We fit solar and backup power systems in small commercial buildings, and our installers need a battery store to stand beside a separate inverter. We want a stacked high voltage battery tower, put together on site from units that people can carry.

1. Store at least 50 kWh when new, and deliver 40 kW until the end of discharge.
2. The inverter accepts 400 to 750 V DC. Its two battery cables come from above, with plugs for 7 mm storage connector pins; its data cable ends in an RJ45 plug. Site earth lugs suit M6.
3. Take up no more than 750 mm of width, 500 mm of depth and 1,900 mm of height, with everything that fixes it to the wall. The wall takes M8 anchors. Floors are up to 20 mm out of level.
4. Weigh no more than 600 kg. Two people carry in each unit, without lifting gear, so none may exceed 55 kg.
5. Installers must not have to wire one unit to the next. A unit set down the wrong way round must not connect.
6. Any unit can be exchanged on site. A unit being carried must hold less than 60 V DC.
7. A short across the terminals must be cleared, both in the finished tower and in a battery unit carried alone. Provide a service disconnect and an input for an external stop.
8. Work in a dry plant room at 0 to 45 °C, protected to IP20.
9. A failed cell must not set fire to the neighbouring units.
10. Battery units travel by road under UN 38.3. A hand pressing on the top or a side with 200 N must not bring earthed metal onto live parts.
11. We expect 2,000 towers a year.

The maker is a general electrical equipment manufacturer with machining, sheet metal, moulding, casting, welding, finishing and electronics assembly in house or at regular subcontractors, and the usual catalogue suppliers.

The designer's answer:

**1. Cells that meet the weight and the voltage**

Lead batteries at about 35 Wh/kg would weigh 1.4 t for 50 kWh, against 600 kg allowed. I choose lithium iron phosphate cells of 3.2 V and 100 Ah, at 1.98 kg each.

A carried unit must stay below 60 V. Sixteen cells in series reach 16 × 3.6 = 57.6 V when full; seventeen reach 61.2 V. So a module has sixteen cells and stores 5.12 kWh. Its cells weigh 31.7 kg, which leaves 23 kg for the rest.

Ten modules give 51.2 kWh, a margin of 2% that early ageing would use up. Eleven give 56.3 kWh. Their 176 cells run from 493 V at 2.8 V a cell to 634 V at 3.6 V, inside the inverter's window. At the low end 40 kW draws 81 A; I size the power path for 100 A.

**2. Cases that are their own rack**

A rack of drawers needs a frame and cables between drawers, and a common 600 mm deep cabinet is already too deep. Instead, each case carries the ones above it.

One row of sixteen cells would be 16 × 52 − 2 = 830 mm long, over the 750 mm limit. Two rows of eight are 414 mm long and fit a case of 590 × 390 mm at a pitch of 133 mm. A 100 mm plinth, eleven modules and a control unit stand 100 + 12 × 133 = 1,696 mm high.

The lowest module carries (10 × 47 + 15.3) × 9.81 = 4.8 kN. Its case is a folded 1.5 mm steel tray with welded corners. Side frames of 2 mm steel double the side walls, hold the lid and form the handle pockets. Four lid tabs hook into the rims and tie the middle of both long walls.

**3. A joint that finds itself**

Four posts 40 mm high guide each unit down. A round hole and a slot at the front locate it; the rear holes are loose. One rear post stands 14 mm further in, so a reversed unit lands on steel at two posts.

Rigid contacts would have to absorb the errors of two cases. The upward-facing socket therefore floats 1.5 mm each way in the lid, and its shroud centres it. As a unit comes down:

- the posts enter at 40 mm above the seat;
- the shroud enters at 31.5 mm;
- the earth contact closes at 16 mm;
- the power contacts close at 12 mm;
- the signal contacts close at 6 mm.

Lifting reverses this. The interlock in the signal contacts opens first and drops the contactors, so the power contacts don't break load. Four M4 screws then lock each joint into sprung tongues.

**4. Both poles at the top**

The string ends at the plinth, but the inverter's cables come from above. An outside cable would be a connection made by hand. I turn the current round in a copper link in the plinth and bring it up through a return rod in every module. Each rod is one piece of 11 mm copper alloy, 95 mm² over most of its length, and carries 1.1 A/mm² there at 100 A; its 7 mm pin carries 2.6 A/mm². Between their laps, copper bars of 16 × 3 mm carry 2.1 A/mm², and aluminium cell links of 28 × 2 mm carry 1.8 A/mm².

**5. Cells held, parted and cooled**

A stainless band holds each row between two hollow aluminium end plates. It is made 0.15 mm short over 455 mm, which gives 0.15/455 × 193,000 MPa × 64 mm² = 4.1 kN, or 0.22 MPa on the cells. M6 bolts through the end plates reach cross rails that are welded to the floor and both long walls, so road shocks pass into the whole case.

Aerogel felt, 2 mm thick when pressed, separates the cells and slows heat from a failed one. An aerosol extinguisher fires by a heat cord laid over the vents.

I estimate 100 W of loss in a module at 100 A. If its 80 mm fan moves 20 m³/h, the air warms by 100/(1.2 × 1,005 × 20/3,600) = 15 K.

**6. Faults and switching**

Every module has its own 200 A fuse, because a carried module can still be shorted. In the control unit each pole passes a 160 A fuse, two breaker poles in series and a contactor. The breaker is the service disconnect. The external stop, every joint and every extinguisher lie in the supply of the contactor coils.

The switchgear is built on a loose plate in the open, then lowered into its case. That makes wiring easy, but the plate must come out to change the breaker.

**7. Making 2,000 towers a year**

- Trays, 22,000 a year: punched with their threads and cable bridges, bent, and welded at the corners.
- Lids, side frames, rails and cell links: stamped. The links alone number 308,000 a year, which suits a progressive die; its hump lets them follow cell swelling.
- Control unit shell, bays, cover and support plate: punched and bent. Copper bars: laser cut, and most of them bent. Neither needs its own die at a few thousand a year.
- Fascias, front plates, carriers and connector housings: moulded in flame retardant plastic, with draft and ribs thinner than the walls.
- Posts: cold headed, 96,000 a year.
- End plates: sawn from a hollow extrusion, then milled for the band.
- Bought: cells, fans, fuses, breaker, contactors, converter, signal inserts, extinguishers, levelling feet and standard screws. Circuit boards are made to our design.

**8. Order of assembly**

1. Weld and coat the cases and the plinth.
2. Stack and press each row, wrap it, add end plates and slip on the band.
3. Lay the carrier over two rows and laser weld the links and tabs.
4. Fit floor film, monitor board and plug in the tray; lower the cell block and bolt it down.
5. Fit the front with its fan, then the return rod, the floating socket and the earth wires.
6. Close the lid with the posts and fit the handles.
7. Build the switchgear plate, lower it into the control unit, connect and cover it.
8. On site, level and earth the plinth, stack and screw each unit, anchor the brackets and plug in the inverter.

**9. Check against the brief**

1. Energy: met, 56.3 kWh nominal. Power: 49 kW at 493 V and 100 A; the temperature rise is to be tested.
2. Inverter: voltage met, 493 to 634 V against 400 to 750 V, with 7 mm output pins, RJ45 ports and M6 earth studs. The output sockets face sideways, with their axes 17 mm below their bay's roof; room for the plugs, with cables from above, is still to be checked.
3. Space: met, 656 × 445 × 1,696 mm of 750 × 500 × 1,900 mm over the wall brackets, whose slots take M8 anchors. The feet extend about 24 mm with the whole nut engaged, so 20 mm is met, and the tower then stands up to 1,716 mm high.
4. Mass: met, 539 kg of 600 kg in all and 47 kg of 55 kg for the heaviest unit.
5. Joining: met by the connector and the offset post. The force to mate is to be tested.
6. Exchange: met for battery units, at 57.6 V at most against 60 V. Not shown for the control unit: its converter works only down to 120 V, so how its input discharges below 60 V must be worked out. The price of stacking is that every unit above the faulty one comes off first.
7. Faults: the main and module fuses are rated for 50 kA and the breaker for 10 kA, against an estimated 5 kA. Clearing is to be tested, as are the start and stop software. The disconnect and stop input are provided.
8. Room: IP20 and running at 45 °C are to be tested. An hour at 100 A releases 360 kJ in a module. Even uncooled, its 31.7 kg of cells, at about 1,000 J/kgK, would warm by 11 K to 56 °C, against a usual upper limit of 60 °C. Repeated cycles are to be tested too.
9. Fire: to be tested with a failed cell.
10. Transport: to be tested. Pressing: to be tested. The top cover is the soft spot: I estimate that 200 N sinks it by less than 5 mm, with 11.5 mm free above the coated breaker bars. The control unit's long rims have no lid tabs and may move by over 4 mm, with 27 mm free to the nearest bar. A module's lid lies 6 mm above the cell links, with a plastic film between; how far it sinks is yet to be calculated.
11. Volume: the processes suit 2,000 a year; not costed.

design.py (build123d, millimetres) builds the pieces and their assembly, and ends with product, the parts list, where each made piece names the folder of its shop programs. Its other words: bodies: what moves as one, the first standing still; joins: how the copies of a body hold; joints: a tree, each at 0 in the pose drawn; flexible: thin and springy; stops: copies that meet at the end of a range; cables: drawn only; order: each copy with the way it comes from, and how far; show: about six seconds of the product at work; yearly: how many are made in a year; spec: the ratings, loads, sizes and flows of such a product; drives: what moves each axis; tools: tool points with their payload; harnesses: wires and cables with their ends, holds and runs, cut to length. Part 1 of 4:

FILE: design.py
"""Stacked high voltage battery tower: a plinth, eleven 51.2 V 100 Ah modules and a control unit."""

import math
from collections import defaultdict

from build123d import *


SIDES = (1, -1)
CORNERS = [(sx, sy) for sx in SIDES for sy in SIDES]

# Tower. A unit's origin is the middle of its underside.
WIDTH, DEPTH, PITCH, PLINTH_H, MODULES = 590, 390, 133, 100, 11
X_OUT, Y_OUT = WIDTH / 2, DEPTH / 2
CORNER_R = 6
CLEAR = {3: 3.4, 4: 4.5, 5: 5.5, 6: 6.6, 16: 17.5}  # ISO 273 clearance holes
COARSE = {3: 0.5, 4: 0.7, 5: 0.8, 6: 1, 16: 2}  # ISO 261 pitches

# Case. A bend's inner radius is one thickness unless another is named.
T, FRAME_T, RAIL_T, RELIEF, SEAM = 1.5, 2, 3, 2, 0.3
COLLAR_HS = {T: {4: 1.5, 5: 1.5, 6: 1.8}, FRAME_T: {4: 1.7, 5: 2}, RAIL_T: {6: 2.6}}  # by sheet and thread, as high as the hole's metal gives
FASCIA_D = 14
X_IN, Y_FRONT, RIM = X_OUT - T, FASCIA_D - Y_OUT, PITCH - T
SIDE_FOLD, END_FOLD, WALL_FOOT, JOINT_GAP = 156, 286, 5, 0.5
RIM_FOLD, RIM_W, LEDGE_X = 245, 12, 268
LID_TAB_X, LID_TAB_IN, LID_TAB_W, LID_TAB_L, LID_TAB_PLAY = 90, 8, 16, 6, 0.5  # the lid's tabs tie the middle of both long walls
LID_TABS = [(sx * LID_TAB_X, y) for sx in SIDES for y in (Y_OUT - LID_TAB_IN, Y_FRONT + LID_TAB_IN)]
VENT_W, VENT_H, VENT_PITCH, VENTS = 5, 80, 12, 18  # rear air outlet
BRIDGE_L, BRIDGE_W, BRIDGE_H = 24, 5, 4  # for cable ties
BRIDGES = [(204, -35), (204, -100), (270, -112)]
GUIDE_L, GUIDE_GAP, GUIDE_H = 40, 2.4, 2.5  # card guides for the monitor board's lower edge
BOND_D, BOND_L, TRAY_BOND, SHELL_BOND, BEARER_BOND_X = 5, 7.4, (240, 116), (250, 38), 200  # each unit's earth screw

# Joint between two units
JOINT_Y, JOINT_Z, JOINT_SLOT = 170, 7, (5.5, 6)
UNSCREW, LIFT = 13 * 360, 80
TONGUE_W, TONGUE_H, TONGUE_TIP, TONGUE_LEAD, TONGUE_NOTCH, TONGUE_PLAY = 16, 17, 10, 20, 6.5, 2
TONGUE_ROOT, CHEEK_TONGUE_ROOT = 73, 68  # slit free down to their roots, the tongues spring to the width of the case above
POST_X, POST_Y, POST_D, POST_H, POST_HOLE, POST_ROOM = 277, 152, 9, 40, 10, 13
POST_TIP_D, POST_LEAD, POST_THREAD, HEX_KEY = 6, 8, 8, 3
KEY_SHIFT, KEY_LEDGE_Y = 14, 116  # the right rear post stands further in, so that a unit the wrong way round lands on steel

# Fascia and front plate
WALL, ROOT_R, DRAFT = 2.5, 0.7, math.tan(math.radians(1))
RECESS_W, RECESS_H, RECESS_FLOOR_W, RECESS_FLOOR_H = 460, 121, 398, 108
PLATE_W, PLATE_H, PLATE_R, PLATE_D, PLATE_SUNK = 394, 104, 10, 5, 2.5
PLATE_SCREW_X, PLATE_SCREW_Z = 184, 41
PLATE_SCREWS = [(sx * PLATE_SCREW_X, sz * PLATE_SCREW_Z) for sx, sz in CORNERS]
HEAD_WELL_D, HEAD_WELL_DEPTH = 8.6, 2.4
PLATE_HOLE = 5  # for M4, with room for the long moulding's shrinkage to vary
FAN_EAR, REST_W, BOSS_D, WELL_BOSS_D, STUB_D, STUB_Z = 13, 18, 9, 12, 3.6, -PLATE_SCREW_Z
PEG_X, PEG_D, PEG_BORE, PEG_OUT = 265, 6, 3, 3
RIB_ROOT, RIB_TIP, FASCIA_RIB_ZS, PLATE_RIB_XS = 1.4, 1.1, (-42, -14, 14, 42), (-122, -60, 60, 122)
LENS_SIZE, LENS_BAND, LENS_T, LENS_PLAY = 70, 10, 1, 0.4  # the charge lamp's opal window

# Handles
POCKET = dict(half=65, z0=32, z1=118, depth=22, r=6)
WIRE_D, WIRE_R, WIRE_PLAY = 8, 10, 0.2
BAIL_HALF, BAIL_DROP, BAIL_REST, BAIL_SWING = 52, 52, 2, 90
BAIL_GAP = 16  # between the wire's ends, inside the knuckle
GRIP_D, GRIP_BORE, GRIP_L = 12, 7.2, 82
HINGE_X, HINGE_Z = X_OUT - POCKET["depth"] + WIRE_D / 2 + WIRE_PLAY, 92
CLIP_T, CLIP_HALF, CLIP_WING, CLIP_H, CLIP_DRAFT = 3, 43.3, 59, 25, 2
CLIP_SCREW_Y, CLIP_SCREW_Z, CLIP_PAD_D, CLIP_PAD_T = 29, -16.5, 12, 4.5
LUG_REACH = 17  # of the two lugs that stop the bail level

# Cell block
CELL_T, CELL_W, CELL_H, TERMINAL_H, TERMINAL_Y = 50, 160, 115, 3, 55
TERMINAL_D, TERMINAL_SEAL, BURST_W, BURST_L = 16, 22, 14, 26
CELLS, CELL_VOLTS, FILM_T = 8, 3.2, 0.5
BARRIER_T, CELL_GAP = 2.5, 2  # squeezed by a fifth. Grades 0.5 thinner and thicker are mixed in to suit a row's measured cells, so that it has its length at 4 kN
CELL_PITCH = CELL_T + CELL_GAP
ROW_HALF = (CELLS * CELL_PITCH - CELL_GAP) / 2
BLOCK_X, BLOCK_Y, ROW_Y = -36, 12, 85
CELL_XS = [(k - (CELLS - 1) / 2) * CELL_PITCH for k in range(CELLS)]
CELL_Z = T + FILM_T
SHOULDER_Z = CELL_Z + CELL_H
LINK_Z = SHOULDER_Z + TERMINAL_H
INNER_Y, OUTER_Y = ROW_Y - TERMINAL_Y, ROW_Y + TERMINAL_Y
CELL_R, LINER_H, LINER_LAP, LINER_GLUE, LINER_MARGIN, LINER_FOLD, LINER_LEAD = 3, CELL_H - 0.5, 25, 0.1, 12, 13, 2
END_T, END_H, END_R, END_WALL, END_BOLT = 20, 86, 8, 2.5, 13.5
END_LEAD, END_LEAD_ANGLE = 1.2, 30
BAND_T, BAND_W, BAND_STRETCH, BAND_PLAY = 0.8, 40, 0.15, 1.5
END_X, END_HALF, BAND_Z = ROW_HALF + FILM_T, CELL_W / 2 + FILM_T + BAND_PLAY, (END_H - BAND_W) / 2
TRUSS_YS, BEAD_W, BEAD_H = range(5, 78, 18), 8, 0.6
HOIST_PORTS, HOIST_D, HOIST_DEPTH = [(15, s * TRUSS_YS[1]) for s in SIDES], 6, 15
RAIL_W, RAIL_H, RAIL_L, RAIL_R = 24.5, 15.5, Y_OUT - Y_FRONT - 2 * (T + SEAM), 1.5
RAIL_X, RAIL_Y, RAIL_TOP = END_X + END_BOLT, (Y_FRONT + Y_OUT) / 2, T + RAIL_H
LINK_T, LINK_W, LINK_R, LINK_HUMP, SIGHT_D = 2, 28, 3, 3.5, 4
LINKS = [(x + CELL_PITCH / 2, s * (INNER_Y if k % 2 else OUTER_Y)) for s in SIDES for k, x in enumerate(CELL_XS[:-1])]
SEAT_X, SEAT_Z, TAB_END, TAB_STEP, SEAT_BOSS, SEAT_DEPTH = ROW_HALF + 29, 110, 8.5, 6, 14, 12.5
INSERT_D, INSERT_HOLE, INSERT_L, INSERT_FLANGE_D, INSERT_FLANGE_T = 8.6, 8.2, 11, 13, 1
INSERT_ROOT_D, INSERT_TEETH, INSERT_PILOT = 8.1, 36, 1.5
FLANGE_D, FLANGE_T, FLANGE_FLATS, FLANGE_HEAD_H, ROW_BOLT_L = 14.2, 1.1, 10, 6.6, 100  # DIN 6921 M6
CARRIER_T, CARRIER_R, FENCE_T, FENCE_H, NEST_PLAY = 2.5, 4, 1.5, 2.5, 0.8
CHANNEL_W, CHANNEL_L, CHANNEL_Y, TIE_SLOT, TIE_SPAN = 6, 50, ROW_Y - 10, (6, 2.5), 6
CARRIER_L, CARRIER_W, CARRIER_TOP = 2 * ROW_HALF + 5, 2 * ROW_Y + CELL_W - 6, SHOULDER_Z + CARRIER_T
TIE_XS, CHANNEL_XS = CELL_XS[1::2], [x + CELL_PITCH / 2 for x in CELL_XS[::2]]
CORD_D, CORD_RISE, FORK_T, FORK_W = 3, 4, 1.8, 9
FORKS = [(x + CELL_PITCH / 2, s * ROW_Y) for x in CELL_XS[1:-1:2] for s in SIDES]
CORD_Z = CARRIER_TOP + CORD_RISE + CORD_D / 2
EXTINGUISHER_AT, FIRE_LEAD = (BLOCK_X + RAIL_X, BLOCK_Y - ROW_Y, RAIL_TOP + END_H), (22, -32, -15)  # the leads of its switch leave it at the front
NOZZLE_X, NOZZLE_YS, NOZZLE_Z, NOZZLE_D = 9, (-21, -12, 12, 21), 23, 4

# Stacking connector, heights from the joint's plane
CONN_X, CONTACT_Y, SERIES_Y = 238, 30, BLOCK_Y - INNER_Y
CONN_Y, RETURN_Y = SERIES_Y - CONTACT_Y, SERIES_Y - 2 * CONTACT_Y
BAR_T, BAR_W, SOCKET_BAR_W, FOIL_T, JACKET_T = 3, 16, 20, 0.5, 0.5
FUSE_PITCH, INSULATOR_H = 100, 40
SUPPORT_RAIL_H, SUPPORT_RAIL_L = 12.5, 280
SUPPORT_Z = T + SUPPORT_RAIL_H
LIVE_Z = SUPPORT_Z + T + INSULATOR_H  # the pins end level with the control unit's insulators
SHROUD_W, SHROUD_L, SHROUD_H, SHROUD_R, SHROUD_PLAY, SHROUD_TIP = 28, 88, 33, 7, 0.4, 1.4
FLOAT, FLOAT_Y, SHOULDER_D, SHOULDER_L = 1.5, 56, 6, T + 1.6
SOCKET_HALF, SOCKET_BACK, SOCKET_SEAT, SOCKET_MOUTH = 64, -18, -6, 20
SOCKET_W, PLUG_W, HOUSING_R, BOSS_DEPTH, BOSS_THREAD, SHROUD_DRAFT, SHROUD_LEAD = SHROUD_W + 10, SHROUD_W + 14, 8, 14, 11.5, 0.5, 2
CONTACT_D, CONTACT_FLATS, CONTACT_PLAY, CONTACT_THREAD = 11, 13, 0.3, 12
SLEEVE_D, SLEEVE_BORE, SLEEVE_FLARE, ENTRY_D, ENTRY_LEAD = 14.6, 11.8, 0.8, 7.5, 1
BOX_W, BOX_L, BOX_T, BOX_FOOT = 20, 25, 2, -28  # round each socket's bolted joint
STEM_D, WELL_D, WELL_BORE, WELL_LEAD, SCREEN_W, SCREEN_Y, SCREEN_T = 16, 20, 16.6, 0.8, 24, 17.5, 2
EAR_D, EAR_W, COLLAR_SEAT_D, COLLAR_SEAT_H, EAR_SLOT = 11, 14, 6, COLLAR_HS[T][4] + 0.3, 1
PLUG_EAR_X, PLUG_EAR_Y, EAR_TOP, PLUG_ROOF = -27, 72, 6.2, SHROUD_H + 1
PILLAR_Y, PILLAR_D, PILLAR_TOP = CONTACT_Y + FUSE_PITCH, 20, LIVE_Z - INSERT_FLANGE_T
PIN_D, PIN_TIP, PIN_COLLAR_Z, PIN_COLLAR_H, PIN_PROUD, ROD_COLLAR_D = 7, 8, 32, 8, 1, 15
PIN_SEAT, STEM_TOP = PIN_COLLAR_Z + PIN_COLLAR_H, LIVE_Z - PIN_PROUD
CAP_D, CAP_H, CAP_NOSE, CAP_HOLE, CAP_SPIGOT_D, CAP_SPIGOT_L = PIN_D - 0.2, 4, 4, 3.5, 3.6, 6
SOCKET_BORE, SOCKET_FREE, SOCKET_DEPTH, SOCKET_LEAD, SLIT_W, SLIT_L = PIN_D - 0.1, PIN_D - 0.3, 24, 0.6, 0.8, 22
SOCKET_LAND, UNDERCUT_D, UNDERCUT_END = 3, 8.2, SLIT_L + 1
SHOULDER_THREAD, SHOULDER_HEAD_D, SHOULDER_HEAD_H, SHOULDER_KEY_DEPTH = 10, 12, 3, 2
SIGNAL_W, SIGNAL_L, SIGNAL_TOP, SIGNAL_UNDER, SIGNAL_OVER = 10, 26, 25, -14, PLUG_ROOF + 8
HOOD_W, HOOD_L, SIGNAL_REACH, EARTH_REACH, EARTH_PIN_D = SIGNAL_W + 4, SIGNAL_L + 4, 6, 16, 3.6
SIGNAL_PINS, EARTH_PIN = [(sx * 2, y) for sx in SIDES for y in (2, 6, 10)], (0, -7)

# Fan, monitor board
FAN, FAN_D, FAN_BORE, FAN_HUB, FAN_HOLES, FAN_BLADES = 80, 15, 76, 34, 71.5, 7
GRILLE_W, GRILLE_XS, FAN_WINDOW, FAN_PILOT, FAN_CLEAR = 4, [6.5 * k for k in range(-5, 6)], FAN + 8, 4.3, 6
FAN_SCREWS = [(s * FAN_HOLES / 2, s * FAN_HOLES / 2) for s in SIDES]
HOOK_X, HOOK_W, HOOK_T, HOOK_BARB, HOOK_TIP, HOOK_PLAY, HOOK_LEAN, FAN_PEG_L = -14, 10, 1.6, 0.9, 2.5, 0.2, 0.2, 5
BOARD_T, BOARD_R, BOARD_HOLE, STANDOFF_D, STANDOFF_L = 1.6, 2, 3.2, 4.2, 12
BOARD_Y = Y_FRONT + STANDOFF_L
MONITOR_W, MONITOR_H, MONITOR_X = 190, 100, 165
MONITOR_FOOT, RAIL_PLAY = 7, 1.5  # a bare margin below the circuit, notched over the cross rail
MONITOR_Z = T + JOINT_GAP + MONITOR_FOOT + MONITOR_H / 2
MONITOR_NOTCH = (*(MONITOR_X - BLOCK_X - RAIL_X - s * (RAIL_W / 2 + RAIL_PLAY) for s in SIDES), RAIL_TOP + RAIL_PLAY - MONITOR_Z)
MONITOR_HOLES = [(s * 87, 42) for s in SIDES]
SNAP_POST_D, SNAP_KNURL_D, SNAP_HOLE, SNAP_LEAN = 5.4, 5.55, 4, 4  # the board stands in its guides, and swings onto two snap posts
GUIDE_XS = [MONITOR_X + s * 65 for s in SIDES]

# Plinth
SKIRT_Z, GRIP_HOLE_W, GRIP_HOLE_H, GRIP_HOLE_Z = 2, 74, 34, 43
SKIRT_SCREW_ZS = 15, 83
BEARER_Y, BEARER_W, BEARER_LIP, BEARER_Z = 162, 49, 20, 63
FOOT_X, FOOT_D, FOOT_PAD, FOOT_H, FOOT_FLATS, FOOT_UNSCREW = 252, 16, 50, 85, 24, 21 * 360
FOOT_PLATE_L, FOOT_PLATE_W, FOOT_PLATE_T = 60, BEARER_W - 1, 6
WELD_NUT_H, WELD_NUT_HOLE, WELD_COLLAR_D, WELD_COLLAR_H = 13, 18.8, 18.7, 1.8  # DIN 929 M16, high over its centring collar
FOOT_KEY, FOOT_ACCESS, PLINTH_STUD = 6, 10, (200, 35)
CHEEK_HALF, CHEEK_LEG, CHEEK_Z = 188, 52, 61
DECK_Z = PLINTH_H - T
GUARD_X, GUARD_W, GUARD_L, GUARD_H, GUARD_T, GUARD_EAR_Y, GUARD_HOLE, LINK_BOW = -7, 64, 136, 40, 2, 78, 11, 24

# Control unit, outside
BAY = dict(half=140, z0=19, z1=121, depth=35, r=3)
BAY_X = X_OUT - BAY["depth"]
OUTPUT_YS, OUTPUT_Z, OUTPUT_D, OUTPUT_TAB, OUTPUT_TAB_T = (55, 100), 105, 20, 25, 8
TERMINAL_YS, TERMINAL_W, TERMINAL_BLOCK_H, TERMINAL_PITCH, PORT_Z = (-24, 13), 32, 15, 5.08, 108
JACK_Y, JACK_W, JACK_H, JACK_PITCH = -78, 60, 14, 14.5
EARTH_YS, EARTH_Z, EARTH_D = (-42, 121), 53, 6
COVER_T, COVER_SCREW_Y, DIMPLE_D, DIMPLE_H = 1.2, 164, 12, 2.5
COVER_FOLD, COVER_LIP, COVER_PLAY = 136, 7, 0.8  # its two side flanges
BUTTON_Y, BUTTON_HOLE, AERIAL_Y, AERIAL_HOLE, BAY_MID = -50, 22.5, -105, 12.5, 70  # left bay
BRACKET_Z, BRACKET_H, BRACKET_Y0, BRACKET_Y1, BRACKET_OUT, BRACKET_SCREW_Y = 13, 24, 146, 250, 33, 154.2
ANCHOR_X, ANCHOR_W, ANCHOR_L = 20, 9, 16

# Control unit, inside
SUPPORT_RAIL_X, SUPPORT_RAIL_Y, SUPPORT_X, SUPPORT_Y0, SUPPORT_Y1 = 147, 38, 190, -160, 170
SUPPORT_TOP = SUPPORT_Z + T
BREAKER_X, BREAKER_Y, POLE_W, POLES, BREAKER_H, BREAKER_NOSE = -206, 64.5, 27, 4, 82, 45
POLE_YS = [(k - (POLES - 1) / 2) * POLE_W for k in range(POLES)]
POLE_LINK_DROPS = 14, 3
CRANK_XS = (-135, -135, -95, -135)  # staggered, so that the bars keep their distance
CLAMP_X, CLAMP_DEPTH, CLAMP_SCREW_Z, CLAMP_ACCESS, TOGGLE_X, TOGGLE_SWING = -25, 14, 32, 9, -62, 60
TRIP_W, TRIP_LEAD = 18, (-12, -25)
DIN_W, DIN_H, DIN_L, DIN_SCREW_Y = 35, 7.5, 150, 62.5  # EN 60715 top hat rail
FUSE_X, PLUS_Y = 50, -9
FUSE_IN, FUSE_OUT, MINUS_Y = FUSE_X + FUSE_PITCH / 2, FUSE_X - FUSE_PITCH / 2, PLUS_Y + 2 * CONTACT_Y
SENSOR_AT, SENSOR_EARS, SENSOR_LEAD = (-70, MINUS_Y), [(0, 27), (0, -27)], (-10, -10, 10)
TAP_TAG_T, TAP_AXIS, TAP_START, TAP_END = 0.8, 8, 14, 52
CONTACTOR_X, CONTACTOR_YS, CONTACTOR_H, CONTACTOR_POLE, CONTACTOR_EAR = 10, (100, 148), 70, 16, 40
CONTACTOR_TOP = SUPPORT_TOP + CONTACTOR_H
RELAY_AT, RELAY_EARS, RELAY_H, RELAY_TAB_H = (100, 124), [(0, 26), (0, -26)], 36, 9
LOAD_TABS, COIL_TABS, COIL_LEAD = [(7, s * 12) for s in SIDES], [(-9, s * 7) for s in SIDES], (-33, -13, 10)
RESISTOR_AT, RESISTOR_EARS, RESISTOR_LUG, RESISTOR_AXIS = (-95, 130), [(18, 19), (-18, -19)], 42, 13
CONVERTER_AT, CONVERTER_EARS, CONVERTER_LEADS = (100, -94), [(0, 55), (0, -55)], [(-37, 39, 20), (-37, -30, 30)]
EAR_T = 3
MASTER_AT, MASTER_W, MASTER_H, MASTER_T = (-45, -96), 190, 120, 2
MASTER_HOLES = [(sx * 87, sy * 52) for sx, sy in CORNERS]
MASTER_RESTS, REST_HOLE = [(-27, 41), (12, 55)], 4  # of nylon, under the string's terminals
LIGHT_W, LIGHT_H, LIGHT_HOLES = 116, 76, [(52, 0), (-52, 0)]
PORT_BOARD_Y, PORT_BOARD_Z, PORT_BOARD_W, PORT_BOARD_H = -46, PORT_Z - 6, 156, 40
PORT_BOARD_HOLES = [(-72, 9), (0, -9), (70, -13)]
CONTROL_FAN_X = -100
TIES = {  # pairs of slots in the support plate, and the axis along which the wires pass
    "string 1": (-44, 14, "Y"), "string 2": (-25, 70, "X"), "string 3": (45, 70, "X"), "sensor tie": (-98, 14, "Y"),
    "coils 1": (-114, 20, "Y"), "coils 2": (-68, 94, "X"), "coils 3": (-33, 124, "X"), "coils 4": (54, 124, "X"),
    "signal 1": (166, -72, "Y"), "signal 2": (166, -120, "Y"), "signal 3": (134, -151, "X"), "signal 4": (70, -151, "X"), "earth tie": (181, -108, "Y"),
    "fan 1": (-168, 145, "Y"), "fan 2": (-168, 5, "Y"), "start": (-175, -80, "X"), "aerial tie": (-175, -115, "X")}
BUTTON_TRAVEL, BUTTON_BACK, AERIAL_BACK = 2, 32, 12

# Plugs: their nets from pin 1 on, and where their sockets stand on the boards
THERMISTORS, TAP_INSET = [1, 5, 8, 12], 9  # the links that carry a probe; a wire's weld from the link's middle
TAP_NETS = [f"TAP{n}" for n in range(2 * CELLS + 1)]
SENSE_PINS = [*TAP_NETS, "MODULE", *(net for k in range(len(THERMISTORS)) for net in (f"NTC{k + 1}", "TAP0"))]
STACK_PINS = {way: ["+24V", "GND", loop, "LOOP_BACK", way + "_P", way + "_M"] for way, loop in (("UP", "LOOP_IN"), ("DOWN", "LOOP_OUT"))}
STACK_WAYS = [SIGNAL_PINS[k] for k in (1, 3, 0, 5, 2, 4)]  # the interlock loop takes opposite corners
FAN_PINS, FIRE_PINS, START_PINS, SUPPLY_PINS = ["FAN+", "FAN-", "TACH"], ["LOOP_IN", "LOOP_OUT"], ["START", "GND"], ["SUPPLY", "GND"]
SENSOR_PINS, FEED_PINS, STRING_PINS = ["+3V3", "GND", "I_OUT", "I_REF"], ["FEED+", "FEED-"], ["BAT-", "BAT+", "OUT+", "OUT-"]
COILS = ["MAIN_N", "MAIN_P", "PRECHARGE"]
COIL_PINS = [*["LOOP_BACK"] * len(COILS), "+24V", *COILS, "TRIP"]
LIGHT_PINS = ["+24V", "QUARTER1", "QUARTER2", "QUARTER3", "QUARTER4", "WARNING"]
PORT_PINS = ["CAN1_H", "CAN1_L", "RS485_A", "RS485_B", "CAN2_H", "CAN2_L", "LINK_IN", "LINK_OUT", "PORT_GND", "PORT_GND", None, None,  # the isolated ports, and a gap
             "ALARM", "RUN", "+3V3", "GND", "STOP_FEED", "LOOP_OUT"]
SENSE_SOCKET, STACK_SOCKET, FAN_SOCKET, FIRE_SOCKET, LIGHT_SOCKET, PORT_SOCKET = (-38, -14), (-83, -20), (84, 24), (-66, 0), (0, -12), (-42, -12)
MASTER_SOCKETS = {"J1": (85, -36), "J2": (86, -14), "J3": (35, -53), "J4": (-69, 48), "J5": (-87, 32), "J6": (-88, -2), "J7": (-35, -52),
                  "J8": (-17, 50), "J9": (72, 41), "J10": (-61, 5), "U10": (-68, -28)}
RADIO_SOCKET = (MASTER_SOCKETS["U10"][0] - 5.5, MASTER_SOCKETS["U10"][1] + 4.5, STANDOFF_L - T + MASTER_T + 3.4)  # the module's own; its height over the support plate


# Sketches and features

def rect(u0, u1, v0, v1, r=0):
    """A rectangle between its edges, with corners of radius r."""
    return oblong(abs(u1 - u0), abs(v1 - v0), r, (u0 + u1) / 2, (v0 + v1) / 2)


def oblong(w, h, r=0, u=0, v=0):
    """A rectangle about its middle, with corners of radius r."""
    with BuildSketch(mode=Mode.PRIVATE) as sketch:
        with Locations((u, v)):
            if 2 * r >= min(w, h):
                SlotOverall(max(w, h), min(w, h), rotation=0 if w > h else 90)
            elif r:
                RectangleRounded(w, h, r)
            else:
                Rectangle(w, h)
    return sketch.face()


def disc(d, u=0, v=0):
    with BuildSketch(mode=Mode.PRIVATE) as sketch:
        with Locations((u, v)):
            Circle(d / 2)
    return sketch.face()


def hexagon(flats, r=0):
    with BuildSketch(mode=Mode.PRIVATE) as sketch:
        RegularPolygon(flats / 2, 6, major_radius=False)
        if r:
            fillet(sketch.vertices(), r)
    return sketch.face()


def outline(*points):
    with BuildSketch(mode=Mode.PRIVATE) as sketch:
        Polygon(*points, align=None)
    return sketch.face()


def strip(points, t, r=None):
    """The section of sheet t thick along a centre line, bent with inner radius r."""
    mean = (t if r is None else r) + t / 2
    points = [Vector(p) for p in points]
    ways = [(b - a).normalized() for a, b in zip(points, points[1:])]
    lefts = [Vector(-w.Y, w.X) for w in ways]
    edges, ends = [], []
    for side in (t / 2, -t / 2):
        first = last = points[0] + lefts[0] * side
        for k, corner in enumerate(points[1:-1]):
            turn = math.atan2(ways[k].cross(ways[k + 1]).Z, ways[k].dot(ways[k + 1]))
            radius = math.copysign(mean, turn)
            centre = corner - ways[k] * mean * math.tan(abs(turn) / 2) + lefts[k] * radius
            arc = [centre + n * (side - radius) for n in (lefts[k], (lefts[k] + lefts[k + 1]).normalized(), lefts[k + 1])]
            edges += [Edge.make_line(last, arc[0]), Edge.make_three_point_arc(*arc)]
            last = arc[2]
        ends.append((first, points[-1] + lefts[-1] * side))
        edges.append(Edge.make_line(last, ends[-1][1]))
    return Face(Wire(edges + [Edge.make_line(a, b) for a, b in zip(*ends)]))


def across(axis, at):
    """The sketch plane square to an axis: (y, z) across X, (x, z) across Y, (x, y) across Z."""
    return {"X": Plane.YZ.offset(at), "Y": Plane.XZ.offset(-at), "Z": Plane.XY.offset(at)}[axis]


def pad(axis, a, b, *sketches, mode=Mode.ADD):
    """Extrudes sketches along an axis from a to b."""
    plane = across(axis, min(a, b))
    extrude([plane * s for s in sketches], abs(b - a), dir=getattr(Axis, axis).direction, mode=mode)


def cut(axis, a, b, *sketches):
    pad(axis, a, b, *sketches, mode=Mode.SUBTRACT)


def taper(axis, *levels, mode=Mode.ADD):
    """A drafted body through (height, sketch) levels."""
    loft([across(axis, at) * s for at, s in levels], ruled=True, mode=mode)


def turned(*profile, at=((0, 0),), plane=Plane.XY, mode=Mode.ADD):
    """Revolves a (diameter, height) profile about the plane's normal, at each place."""
    section = outline(*[(d / 2, z) for d, z in profile])
    for u, v in at:
        place = plane.location * Pos(u, v)
        revolve(place * (Plane.XZ * section), Axis(place.position, plane.z_dir), mode=mode)


def holes(axis, a, b, d, places):
    cut(axis, a, b, *[disc(d, *p) for p in places])


def collars(axis, a, b, d, places):
    """Tapped holes in sheet that lies from a to b, their collars drawn out beyond b."""
    end = b + math.copysign(COLLAR_HS[abs(b - a)][d], b - a)
    pad(axis, b, end, *[disc(d + abs(b - a), *p) for p in places])
    holes(axis, a, end, d, places)


def inside_corners(builder, among=ShapeList):
    """The edges at which two faces meet in a hollow."""
    normals = defaultdict(list)
    for face in builder.faces():
        for edge in among(face.edges()):
            normals[edge].append(face.normal_at(edge @ 0.5))
    creases = [(edge, n[0] - n[-1]) for edge, n in normals.items() if n[0].dot(n[-1]) < 0.9]
    return ShapeList(edge for edge, aside in creases if builder.part.is_inside(edge @ 0.5 + aside * 0.05))


def blend(builder, axis, at, r):
    """Rounds the inside corners where walls and bosses stand on the faces at that height."""
    fillet(inside_corners(builder, lambda edges: edges.filter_by_position(getattr(Axis, axis), at - 0.01, at + 0.01)), r)


def about(centre, places):
    return [(centre[0] + u, centre[1] + v) for u, v in places]


POSTS = [(sx * POST_X - KEY_SHIFT * (sx == sy == 1), sy * POST_Y) for sx, sy in CORNERS]
POST_HOLES = [(POST_ROOM, POST_ROOM), (POST_HOLE, POST_HOLE), (POST_ROOM, POST_ROOM), (POST_ROOM, POST_HOLE)]  # a hole and a slot locate; the rear posts have room
FEET = [(sx * FOOT_X, sy * BEARER_Y) for sx, sy in CORNERS]
COVER_SCREWS = [(sx * POST_X, sy * COVER_SCREW_Y) for sx, sy in CORNERS]
SUPPORT_SCREWS = [(sx * SUPPORT_RAIL_X, SUPPORT_RAIL_Y + sy * ROW_Y) for sx, sy in CORNERS]
CONN, FACE_MID = (CONN_X, CONN_Y), (0, PITCH / 2)
CONTACTS = [(0, s * CONTACT_Y) for s in SIDES]
FLOAT_SCREWS = [(0, s * FLOAT_Y) for s in SIDES]
PLUG_EARS = [(PLUG_EAR_X, PLUG_EAR_Y), (0, -PLUG_EAR_Y)]
GUARD_EARS = [(0, s * GUARD_EAR_Y) for s in SIDES]
MONITOR_POSTS = about((MONITOR_X, MONITOR_Z), MONITOR_HOLES)
CLIP_SCREWS = [(s * CLIP_SCREW_Y, CLIP_SCREW_Z) for s in SIDES]


def shroud(grow):
    """The outline of the connector's shroud, larger all round by grow."""
    return oblong(SHROUD_W + 2 * grow, SHROUD_L + 2 * grow, SHROUD_R + grow)


# Cases

def folded_case(opening, bond):
    """Floor, four walls and two rim flanges, with what modules and control unit have in common.
    The four corner seams are welded over their whole height from outside, and dressed flush. They are drawn with their root gap, without the bead"""
    h = T / 2
    pad("Y", -SIDE_FOLD, SIDE_FOLD, strip([(h - X_OUT, PITCH), (h - X_OUT, h), (X_OUT - h, h), (X_OUT - h, PITCH)], T))
    pad("X", -END_FOLD, END_FOLD, strip([(Y_FRONT + h, WALL_FOOT), (Y_FRONT + h, h), (Y_OUT - h, h), (Y_OUT - h, WALL_FOOT)], T))
    for s in SIDES:
        pad("X", s * X_IN, s * X_OUT, rect(Y_FRONT, Y_OUT, WALL_FOOT, PITCH),
            rect(Y_FRONT, -SIDE_FOLD - RELIEF, JOINT_GAP, WALL_FOOT), rect(SIDE_FOLD + RELIEF, Y_OUT, JOINT_GAP, WALL_FOOT))
        cut("X", s * X_IN, s * X_OUT, rect(-opening["half"], opening["half"], opening["z0"], opening["z1"], opening["r"]),
            *[oblong(*JOINT_SLOT, JOINT_SLOT[0], sy * JOINT_Y, JOINT_Z) for sy in SIDES])
    for y, s in ((Y_FRONT, 1), (Y_OUT, -1)):
        top = RIM - WALL_FOOT
        pad("Y", y, y + s * T, rect(SEAM - X_IN, X_IN - SEAM, WALL_FOOT, top),
            *[rect(sx * (RIM_FOLD + RELIEF), sx * (X_IN - SEAM), top, RIM) for sx in SIDES])
        pad("X", -RIM_FOLD, RIM_FOLD, strip([(y + s * h, top), (y + s * h, RIM - h), (y + s * RIM_W, RIM - h)], T))
    # Floor: holes for the posts and the connector of the unit below
    cut("Z", 0, T, *[oblong(w, h, h, *p) if w > h else disc(w, *p) for p, (w, h) in zip(POSTS, POST_HOLES)])
    cut("Z", 0, T, oblong(SHROUD_W + 6, 2 * SOCKET_HALF, 6, *CONN))
    collars("Z", 0, T, 4, about(CONN, PLUG_EARS))
    # Front wall: a window for the fan or the light, the earth screw's thread, threads and peg holes for the fascia
    cut("Y", Y_FRONT, Y_FRONT + T, oblong(FAN_WINDOW, FAN_WINDOW, 6, *FACE_MID))
    collars("Y", Y_FRONT + T, Y_FRONT, BOND_D, [bond])
    collars("Y", Y_FRONT, Y_FRONT + T, 4, about(FACE_MID, PLATE_SCREWS))
    cut("Y", Y_FRONT, Y_FRONT + T, *[oblong(PEG_D + 3, PEG_D + 0.5, PEG_D, s * PEG_X, PITCH / 2) for s in SIDES])


def make_tray():
    with BuildPart() as tray:
        folded_case(POCKET, TRAY_BOND)
        cut("Y", Y_OUT - T, Y_OUT, *[oblong(VENT_W, VENT_H, VENT_W, (k - (VENTS - 1) / 2) * VENT_PITCH, PITCH / 2) for k in range(VENTS)])
        holes("Y", Y_FRONT, Y_FRONT + T, SNAP_POST_D, MONITOR_POSTS)
        cut("Z", RIM - T, RIM, *[oblong(LID_TAB_W + 2 * LID_TAB_PLAY, T + 2 * LID_TAB_PLAY, 0, *p) for p in LID_TABS])
        for s in SIDES:
            y = BOARD_Y + (BOARD_T + s * GUIDE_GAP) / 2
            cut("Z", 0, T, *[rect(x - GUIDE_L / 2, x + GUIDE_L / 2, y + s * T, y + s * (T + GUIDE_H)) for x in GUIDE_XS])
            pad("Z", T, T + GUIDE_H, *[rect(x - GUIDE_L / 2, x + GUIDE_L / 2, y, y + s * T) for x in GUIDE_XS])
        for x, y in BRIDGES:
            foot, top = BRIDGE_L / 2, BRIDGE_L / 2 - BRIDGE_H
            for z, mode in ((T, Mode.ADD), (0, Mode.SUBTRACT)):
                pad("X", x - BRIDGE_W / 2, x + BRIDGE_W / 2, outline((y - foot, z), (y + foot, z), (y + top, z + BRIDGE_H), (y - top, z + BRIDGE_H)), mode=mode)
    return tray.part


def make_control_shell():
    with BuildPart() as shell:
        folded_case(BAY, SHELL_BOND)
        # Finger-safe slots over the fan's bore
        cut("Y", Y_OUT - T, Y_OUT, *[oblong(GRILLE_W, round(2 * math.sqrt((FAN_BORE / 2) ** 2 - u * u)), GRILLE_W, CONTROL_FAN_X + u, PITCH / 2) for u in GRILLE_XS])
        holes("Y", Y_OUT - T, Y_OUT, FAN_CLEAR, about((CONTROL_FAN_X, PITCH / 2), FAN_SCREWS))
        holes("Y", Y_FRONT, Y_FRONT + T, STANDOFF_D, about(FACE_MID, LIGHT_HOLES))
        for s in SIDES:
            holes("X", s * X_IN, s * X_OUT, CLEAR[4], [(BRACKET_SCREW_Y, BRACKET_Z)])
    return shell.part


def folded_frame(opening, ledge_top, ledge_end):
    """A pocket behind a side wall's opening, with two wings that double the wall and end in ledges."""
    t, h = FRAME_T, FRAME_T / 2
    half, z0, z1 = opening["half"] + 1, opening["z0"] - 1, opening["z1"] + 1
    back, wing = X_OUT - opening["depth"] - h, X_IN - h
    root, end, top = half + 2 * t + RELIEF, JOINT_Y + TONGUE_W / 2, ledge_top - 2.5 * t
    pad("Z", z0 + 1.5 * t, z1 - 1.5 * t, strip([(wing, -end), (wing, -half - h), (back, -half - h), (back, half + h), (wing, half + h), (wing, end)], t))
    pad("Y", 1.5 * t - half, half - 1.5 * t, strip([(X_IN - SEAM, z0 - h), (back, z0 - h), (back, z1 + h), (X_IN - SEAM, z1 + h)], t))
    for z in (z0 - t, z1):
        pad("Z", z, z + t, rect(back + 2 * t, X_IN - SEAM, SEAM - half, half - SEAM))
    for s in SIDES:
        pad("Y", s * half, s * (half + t), rect(back + 2 * t, wing - 2 * t, z0 - t, z1 + t))
        pad("X", X_IN - t, X_IN, rect(s * root, s * end, WALL_FOOT, top))
        pad("Y", s * root, s * ledge_end, strip([(wing, top), (wing, ledge_top - h), (LEDGE_X, ledge_top - h)], t))
        cut("X", X_IN - t, X_IN, rect(s * (end - TONGUE_W - TONGUE_PLAY), s * end, 0, TONGUE_H + TONGUE_TIP + 2))  # room for the tongue from below


def tongues(root, joint):
    """Two tongues that rise into the unit above for its joint screws, their tips bent inward as a lead-in."""
    x, lead = X_IN - FRAME_T / 2, math.radians(TONGUE_LEAD)
    line = [(x, root), (x, joint + TONGUE_H), (x - TONGUE_TIP * math.sin(lead), joint + TONGUE_H + TONGUE_TIP * math.cos(lead))]
    for s in SIDES:
        cut("X", X_IN - FRAME_T, X_IN, oblong(TONGUE_W + 2 * RELIEF, joint - root, 0, s * JOINT_Y, (root + joint) / 2))
        pad("Y", s * JOINT_Y - TONGUE_W / 2, s * JOINT_Y + TONGUE_W / 2, strip(line, FRAME_T))
    collars("X", X_IN, X_IN - FRAME_T, 4, [(s * JOINT_Y, joint + JOINT_Z) for s in SIDES])


def make_side_frame(key=0):
    back, ledge_end = X_OUT - POCKET["depth"], JOINT_Y - TONGUE_W / 2 - RELIEF
    with BuildPart() as frame:
        folded_frame(POCKET, RIM, ledge_end)
        tongues(TONGUE_ROOT, PITCH)
        if key:
            pad("Z", RIM - FRAME_T, RIM, rect(LEDGE_X - key, LEDGE_X, KEY_LEDGE_Y, ledge_end))
        collars("Z", RIM, RIM - FRAME_T, 5, [(POST_X - key, POST_Y), (POST_X, -POST_Y)])
        collars("X", back, back - FRAME_T, 5, about((0, HINGE_Z), CLIP_SCREWS))
    return frame.part


def make_keyed_side_frame():
    return make_side_frame(KEY_SHIFT)


def bay_frame():
    folded_frame(BAY, RIM - DIMPLE_H, JOINT_Y + TONGUE_W / 2)
    collars("Z", RIM - DIMPLE_H, RIM - DIMPLE_H - FRAME_T, 4, COVER_SCREWS[:2])
    collars("X", X_IN, X_IN - FRAME_T, 4, [(s * BRACKET_SCREW_Y, BRACKET_Z) for s in SIDES])


def make_connection_bay():
    back = ("X", BAY_X - FRAME_T, BAY_X)
    with BuildPart() as bay:
        bay_frame()
        holes(*back, OUTPUT_D + 0.5, [(y, OUTPUT_Z) for y in OUTPUT_YS])
        cut(*back, oblong(JACK_W + 1, JACK_H + 1, 1, JACK_Y, PORT_Z), *[oblong(TERMINAL_W + 1, TERMINAL_BLOCK_H + 1, 1, y, PORT_Z) for y in TERMINAL_YS])
        holes(*back, STANDOFF_D, about((PORT_BOARD_Y, PORT_BOARD_Z), PORT_BOARD_HOLES))
        holes(*back, EARTH_D, [(y, EARTH_Z) for y in EARTH_YS])
    return bay.part


def make_switch_bay():
    """Drawn on the right and turned to the left side"""
    back = ("X", BAY_X - FRAME_T, BAY_X)
    with BuildPart() as bay:
        bay_frame()
        cut(*back, oblong(POLES * POLE_W + TRIP_W + 1, BREAKER_NOSE + 1, 1, TRIP_W / 2 - BREAKER_Y, BAY_MID))  # DIN 43880 cover window
        holes(*back, CLAMP_ACCESS, [(y - BREAKER_Y, BAY_MID + CLAMP_SCREW_Z) for y in POLE_YS])  # a driver reaches the breaker's clamps, a finger doesn't
        holes(*back, BUTTON_HOLE, [(-BUTTON_Y, BAY_MID)])  # IEC 60947-5-1 22 mm hole
        holes(*back, AERIAL_HOLE, [(-AERIAL_Y, BAY_MID)])
    return bay.part


def make_clamp_cover():
    """Stuck over the driver's holes once the breaker's clamps are tight"""
    with BuildPart() as cover:
        pad("Z", 0, FILM_T, oblong(POLES * POLE_W, CLAMP_ACCESS + 7, 3))
    return cover.part


def socket_seat(z0, z1):
    """What a lid or the deck has for the floating socket"""
    cut("Z", z0, z1, Pos(*CONN) * shroud(FLOAT + 0.3))
    holes("Z", z0, z1, SHOULDER_D + 2 * FLOAT, about(CONN, FLOAT_SCREWS))


def make_lid():
    with BuildPart() as lid:
        pad("Z", 0, T, rect(SEAM - X_IN, X_IN - SEAM, Y_FRONT + SEAM, Y_OUT, 1))
        socket_seat(0, T)
        cut("Z", 0, T, *[oblong(2 * TONGUE_NOTCH, TONGUE_W + 2, 1, sx * X_IN, sy * JOINT_Y) for sx, sy in CORNERS])
        cut("Z", 0, T, *[oblong(2 * TONGUE_NOTCH, TONGUE_W, 0, s * X_IN, Y_FRONT) for s in SIDES])
        holes("Z", 0, T, CLEAR[6], POSTS)
        for x, y in LID_TABS:  # lanced
            cut("Z", 0, T, rect(x - LID_TAB_W / 2, x + LID_TAB_W / 2, y, y - math.copysign(LID_TAB_L, y)))
            pad("Z", T / 2 - LID_TAB_L, T, oblong(LID_TAB_W, T, 0, x, y))
    return lid.part


def make_top_cover():
    """Its long edges lie on the rims. Its short edges are folded down, and bear on the bays' roofs when it is pressed, which keeps it clear of live metal."""
    h, side = COVER_T / 2, X_IN - COVER_PLAY
    with BuildPart() as cover:
        pad("Z", 0, COVER_T, rect(SEAM - X_IN, X_IN - SEAM, Y_FRONT + SEAM, Y_OUT, 1))
        cut("Z", 0, COVER_T, *[rect(s * (side - 2.5 * COVER_T), s * X_IN, -COVER_FOLD - RELIEF, COVER_FOLD + RELIEF) for s in SIDES])
        pad("Y", -COVER_FOLD, COVER_FOLD, strip([(h - side, -COVER_LIP), (h - side, h), (side - h, h), (side - h, -COVER_LIP)], COVER_T))
        for z, mode in ((0, Mode.ADD), (COVER_T, Mode.SUBTRACT)):
            turned((0, z), (DIMPLE_D + 2 * DIMPLE_H, z), (DIMPLE_D, z - DIMPLE_H), (0, z - DIMPLE_H), at=COVER_SCREWS, mode=mode)
        holes("Z", -DIMPLE_H, T, CLEAR[4], COVER_SCREWS)
    return cover.part


def channel(length, high, middle=0):
    x, z = (RAIL_W - RAIL_T) / 2, high - RAIL_T / 2
    pad("Y", -length / 2, length / 2, strip([(-x, 0), (-x, z), (x, z), (x, 0)], RAIL_T, RAIL_R))
    collars("Z", high, high - RAIL_T, 6, [(0, middle + s * ROW_Y) for s in SIDES])


def make_cross_rail():
    """Welded to the floor, which closes it to a box, and to both long walls, into which it leads the cell block's load. Its corners clear the tray's bends."""
    with BuildPart() as rail:
        channel(RAIL_L, RAIL_H, BLOCK_Y - RAIL_Y)
        chamfer(rail.edges().filter_by(Axis.X).group_by(Axis.Z)[0], RELIEF)
    return rail.part


def make_support_rail():
    with BuildPart() as rail:
        channel(SUPPORT_RAIL_L, SUPPORT_RAIL_H)
    return rail.part


def post_profile():
    """The locating post above its thread."""
    return [(POST_D, 0), (POST_D, POST_H - POST_LEAD), (POST_TIP_D, POST_H), (0, POST_H)]


def make_locating_post():
    """Screws the lid down and leads the next unit on."""
    with BuildPart() as post:
        turned(*shank(5, POST_THREAD), *post_profile())
        cut("Z", POST_H - HEX_KEY, POST_H, hexagon(HEX_KEY))
    return post.part


def make_wall_bracket():
    """Origin: on the side wall, at the height of its middle."""
    h = FRAME_T / 2
    with BuildPart() as bracket:
        pad("Z", -BRACKET_H / 2, BRACKET_H / 2, strip([(h, BRACKET_Y0), (h, BRACKET_Y1 - h), (BRACKET_OUT, BRACKET_Y1 - h)], FRAME_T))
        fillet(bracket.edges().filter_by(Axis.X).group_by(Axis.Y)[0] + bracket.edges().filter_by(Axis.Y).group_by(Axis.X)[-1], 2)
        cut("Y", BRACKET_Y1 - FRAME_T, BRACKET_Y1, oblong(ANCHOR_L, ANCHOR_W, ANCHOR_W, ANCHOR_X))  # for an M8 wall anchor
        cut("X", 0, FRAME_T, disc(CLEAR[4], BRACKET_SCREW_Y), *[disc(JOINT_SLOT[0], JOINT_Y, s * (BRACKET_Z - JOINT_Z)) for s in SIDES])
    return bracket.part


# Front. Origin: the middle of the case's front wall.

def make_fascia():
    height, face, lean = PITCH - JOINT_GAP, -FASCIA_D, 2 * FASCIA_D * DRAFT
    ramp_w, ramp_h = RECESS_W - RECESS_FLOOR_W, RECESS_H - RECESS_FLOOR_H
    with BuildSketch() as window:  # for air, or the control unit's light; a module's fan lies on its rim
        a, b = FAN_BORE / 2, FAN_BORE / 2 - FAN_EAR
        Polygon((a, -a), (a, b), (b, a), (-a, a), (-a, -b), (-b, -a), align=None)
        fillet(window.vertices(), 4)
        SlotCenterPoint((0, -a), (0, STUB_Z), STUB_D + 2)  # clears the plate's stub
    with BuildPart() as room:
        taper("Y", (0, oblong(WIDTH - 2 * WALL, height - 2 * WALL)), (face + WALL, oblong(WIDTH - 2 * WALL - lean, height - 2 * WALL - lean)))
        fillet(room.edges().filter_by(Axis.Z).group_by(Axis.Y)[0], CORNER_R - WALL)
        taper("Y", (0, oblong(RECESS_FLOOR_W + 1, RECESS_FLOOR_H + 2, 7)), (face + WALL, oblong(RECESS_FLOOR_W + 1 + ramp_w, RECESS_FLOOR_H + 2 + ramp_h, 9)), mode=Mode.SUBTRACT)
        for z in FASCIA_RIB_ZS:
            taper("Y", (0, oblong(WIDTH, RIB_TIP, 0, 0, z)), (face + WALL, oblong(WIDTH, RIB_ROOT, 0, 0, z)), mode=Mode.SUBTRACT)
        fillet([e for e in room.edges() if e.center().Y < -0.1], ROOT_R)
    with BuildPart() as fascia:
        taper("Y", (0, oblong(WIDTH, height)), (face, oblong(WIDTH - lean, height - lean)))
        fillet(fascia.edges().filter_by(Axis.Z).group_by(Axis.Y)[0], CORNER_R)
        fillet([e for e in fascia.edges() if abs(e.center().Z) > height / 2 - 1 and e.center().Y < -1], 1.5)
        add(room.part, mode=Mode.SUBTRACT)
        taper("Y", (face, oblong(RECESS_W, RECESS_H, 8)), (-WALL, oblong(RECESS_FLOOR_W, RECESS_FLOOR_H, 6)), mode=Mode.SUBTRACT)
        cut("Y", -WALL, 0, window.face())
        holes("Y", -WALL, 0, CLEAR[5], PLATE_SCREWS)
        # Hollow pegs that locate the ends in the front wall
        root = FASCIA_D - WALL
        turned((PEG_D + 0.4, root), (PEG_D - 0.1, -PEG_OUT), (PEG_BORE + 0.3, -PEG_OUT), (PEG_BORE, root), at=[(s * PEG_X, 0) for s in SIDES], plane=Plane.XZ)
        fillet(inside_corners(fascia), ROOT_R)
        # Two pegs locate a module's fan and two hooks hold it
        turned((0, 0), (FAN_PILOT - 0.2, 0), (FAN_PILOT - 0.5, -FAN_PEG_L), (0, -FAN_PEG_L), at=FAN_SCREWS, plane=Plane.XZ)
        side, foot, catch = FAN / 2 + HOOK_PLAY, FAN / 2 + HOOK_PLAY + HOOK_LEAN, FAN_D + HOOK_PLAY / 2
        hook = (0, foot), (catch, side), (catch, side - HOOK_BARB), (catch + HOOK_TIP, side + 0.3), (catch + HOOK_TIP, side + HOOK_T - 0.2), (ROOT_R, foot + HOOK_T + 0.2), (0, foot + HOOK_T + ROOT_R)
        for s in SIDES:
            x0, x1 = s * HOOK_X - HOOK_W / 2, s * HOOK_X + HOOK_W / 2
            cut("Y", -WALL, 0, rect(x0, x1, 0, s * foot))
            pad("X", x0, x1, outline(*[(y, s * z) for y, z in hook]))
    return fascia.part

def plate_pockets(floor, rim):
    """The rooms between a front plate's ribs and bosses."""
    w, h, r = PLATE_W - 2 * WALL, PLATE_H - 2 * WALL, PLATE_R - WALL
    with BuildPart(mode=Mode.PRIVATE) as pockets:
        pad("Y", floor, rim, oblong(w, h, r))
        cut("Y", floor, rim, *[oblong(RIB_ROOT, h, 0, x) for x in PLATE_RIB_XS], *[oblong(2 * PLATE_SCREW_X, RIB_ROOT, 0, 0, s * PLATE_SCREW_Z) for s in SIDES])
        cut("Y", floor, rim, disc(STUB_D, 0, STUB_Z), *[disc(WELL_BOSS_D, *p) for p in PLATE_SCREWS])
        fillet([e for e in pockets.edges() if e.center().Y < rim - 0.1], ROOT_R)
    return pockets.part


def plate_shell(builder):
    """A shallow, ribbed cover on four bosses and two rests; air enters under its rim."""
    face, top = PLATE_SUNK - FASCIA_D, PLATE_H / 2
    rim, seat = face + PLATE_D, face + HEAD_WELL_DEPTH
    taper("Y", (rim, oblong(PLATE_W, PLATE_H, PLATE_R)), (face, oblong(PLATE_W - 0.2, PLATE_H - 0.2, PLATE_R - 0.1)))
    fillet(builder.faces().sort_by(Axis.Y)[0].edges(), 2)
    add(plate_pockets(face + WALL, rim), mode=Mode.SUBTRACT)
    turned((0, WALL), (BOSS_D - 0.2, WALL), (BOSS_D, -rim), (0, -rim), at=PLATE_SCREWS, plane=Plane.XZ)
    blend(builder, "Y", rim, ROOT_R)
    turned((0, WALL), (STUB_D - 0.4, WALL), (STUB_D, -rim), (0, -rim), at=[(0, STUB_Z)], plane=Plane.XZ)  # the sprue is clipped off here
    for s in SIDES:
        taper("Y", (rim, oblong(REST_W + 0.4, WALL, 0, 0, s * (top - WALL / 2))), (-WALL, oblong(REST_W, WALL, 0, 0, s * (top - WALL / 2 + 0.1))))
    turned((0, WALL), (PLATE_HOLE + 0.2, WALL), (PLATE_HOLE, -seat), (HEAD_WELL_D, -seat), (HEAD_WELL_D + 0.1, -face), (0, -face), at=PLATE_SCREWS, plane=Plane.XZ, mode=Mode.SUBTRACT)
    blend(builder, "Y", seat, 0.3)


def make_front_plate():
    with BuildPart() as plate:
        plate_shell(plate)
    return plate.part


def light_loop(outer, inner):
    """The status light's loop between two distances from its outer edge."""
    with BuildSketch(mode=Mode.PRIVATE) as loop:
        for inset, mode in ((outer, Mode.ADD), (inner, Mode.SUBTRACT)):
            a = LENS_SIZE / 2 - inset
            with BuildLine():
                FilletPolyline((0, a), (-a, a), (-a, -a), (0, -a), radius=2)
                ThreePointArc((0, -a), (a, 0), (0, a))
            make_face(mode=mode)
    return loop.face()


def make_status_plate():
    face = PLATE_SUNK - FASCIA_D
    with BuildPart() as plate:
        plate_shell(plate)
        cut("Y", face, face + LENS_T, light_loop(-LENS_PLAY, LENS_BAND + LENS_PLAY))
        blend(plate, "Y", face + LENS_T, LENS_PLAY)
        cut("Y", face, face + WALL, light_loop(2, LENS_BAND - 2))
        pad("Y", face + LENS_T, face + WALL, oblong(LENS_SIZE, 4), oblong(4, LENS_SIZE))  # webs that carry the middle
    return plate.part


def make_status_lens():
    with BuildPart() as lens:
        pad("Z", 0, LENS_T, light_loop(0, LENS_BAND))
    return lens.part


# Handle. Origin: the middle of the hinge, x outward.

def make_handle_bail():
    half = [(0, BAIL_GAP / 2, 0), (0, BAIL_HALF, 0), (0, BAIL_HALF, -BAIL_DROP)]
    with BuildPart() as bail:
        with BuildLine() as path:
            FilletPolyline(*half, *[(x, -y, z) for x, y, z in reversed(half)], radius=WIRE_R)
        with BuildSketch(Plane(path.wire() @ 0, z_dir=path.wire() % 0)):
            Circle(WIRE_D / 2)
        sweep(path=path.wire())
    return bail.part


def make_handle_grip():
    with BuildPart() as grip:
        pad("Y", -GRIP_L / 2, GRIP_L / 2, disc(GRIP_D))
        cut("Y", -GRIP_L / 2, GRIP_L / 2, disc(GRIP_BORE))
    return grip.part


def arch(r, foot):
    """A round crown about the hinge, on drafted flanks that reach back to x = foot."""
    a = math.radians(CLIP_DRAFT)
    x, z = r * math.sin(a), r * math.cos(a)
    spread = z + (x - foot) * math.tan(a)
    with BuildSketch(mode=Mode.PRIVATE) as sketch:
        with BuildLine():
            Polyline((x, z), (foot, spread), (foot, -spread), (x, -z))
            ThreePointArc((x, -z), (r, 0), (x, z))
        make_face()
    return sketch.face()


def make_handle_clip():
    """Its knuckle traps the bail against the pocket. The bail's legs rise against two lugs, and gussets lead their load down to the screws."""
    bore, past_level = WIRE_D / 2 + WIRE_PLAY, math.radians(BAIL_REST + BAIL_SWING - 90)
    back, face, stop = -bore, CLIP_T - bore, WIRE_D / 2 / math.cos(past_level) + LUG_REACH * math.tan(past_level)
    inner, outer, end, flare = CLIP_HALF - CLIP_T, CLIP_WING - CLIP_T, CLIP_H - CLIP_T, (LUG_REACH - face) * DRAFT
    webs = (inner, CLIP_HALF + 1, -end, end), (inner, outer, 0, stop + CLIP_T + flare), (outer - CLIP_T, outer, 0, end)
    with BuildSketch(across("X", back)) as plan:
        add([oblong(2 * CLIP_HALF, 2 * CLIP_H, CLIP_T), rect(-CLIP_WING, CLIP_WING, -bore, CLIP_H, CLIP_T)])
    with BuildPart() as clip:
        pad("X", back, face, oblong(2 * CLIP_WING, 2 * CLIP_H))
        pad("Y", -CLIP_HALF, CLIP_HALF, arch(bore + CLIP_T, back))
        turned((0, face), (CLIP_PAD_D, face), (CLIP_PAD_D - 0.4, back + CLIP_PAD_T), (0, back + CLIP_PAD_T), at=CLIP_SCREWS, plane=Plane.YZ)
        for s in SIDES:
            for y0, y1, z0, z1 in webs:
                taper("X", (face, rect(s * (y0 - flare), s * (y1 + flare), z0, z1)), (LUG_REACH, rect(s * y0, s * y1, 0, stop + CLIP_T)))
        fillet(inside_corners(clip), ROOT_R)
        extrude(plan.sketch, LUG_REACH - back, taper=1, mode=Mode.INTERSECT)
        for s in SIDES:  # room for the legs
            taper("X", *[(x, rect(s * (CLIP_HALF - (x - back) * DRAFT), s * 2 * CLIP_WING, -CLIP_H, stop - (LUG_REACH - x) * DRAFT)) for x in (back, LUG_REACH)], mode=Mode.SUBTRACT)
        cut("Y", -CLIP_HALF, CLIP_HALF, arch(bore, back))
        turned((0, back), (CLEAR[5], back), (CLEAR[5] + 0.4, back + CLIP_PAD_T), (0, back + CLIP_PAD_T), at=CLIP_SCREWS, plane=Plane.YZ, mode=Mode.SUBTRACT)
    return clip.part


# Cell block

def make_cell():
    """The positive terminal, at +y, stands on a square insulator."""
    with BuildPart() as cell:
        pad("Z", 0, CELL_H, oblong(CELL_T, CELL_W, CELL_R))
        chamfer(cell.edges().group_by(Axis.Z)[0], 1)
        pad("Z", CELL_H, CELL_H + 1, oblong(TERMINAL_SEAL, TERMINAL_SEAL, 0, 0, TERMINAL_Y), disc(TERMINAL_SEAL, 0, -TERMINAL_Y))
        pad("Z", CELL_H, CELL_H + TERMINAL_H, *[disc(TERMINAL_D, 0, s * TERMINAL_Y) for s in SIDES])
        cut("Z", CELL_H - 0.5, CELL_H, oblong(BURST_W, BURST_L, BURST_W))  # vent
    return cell.part
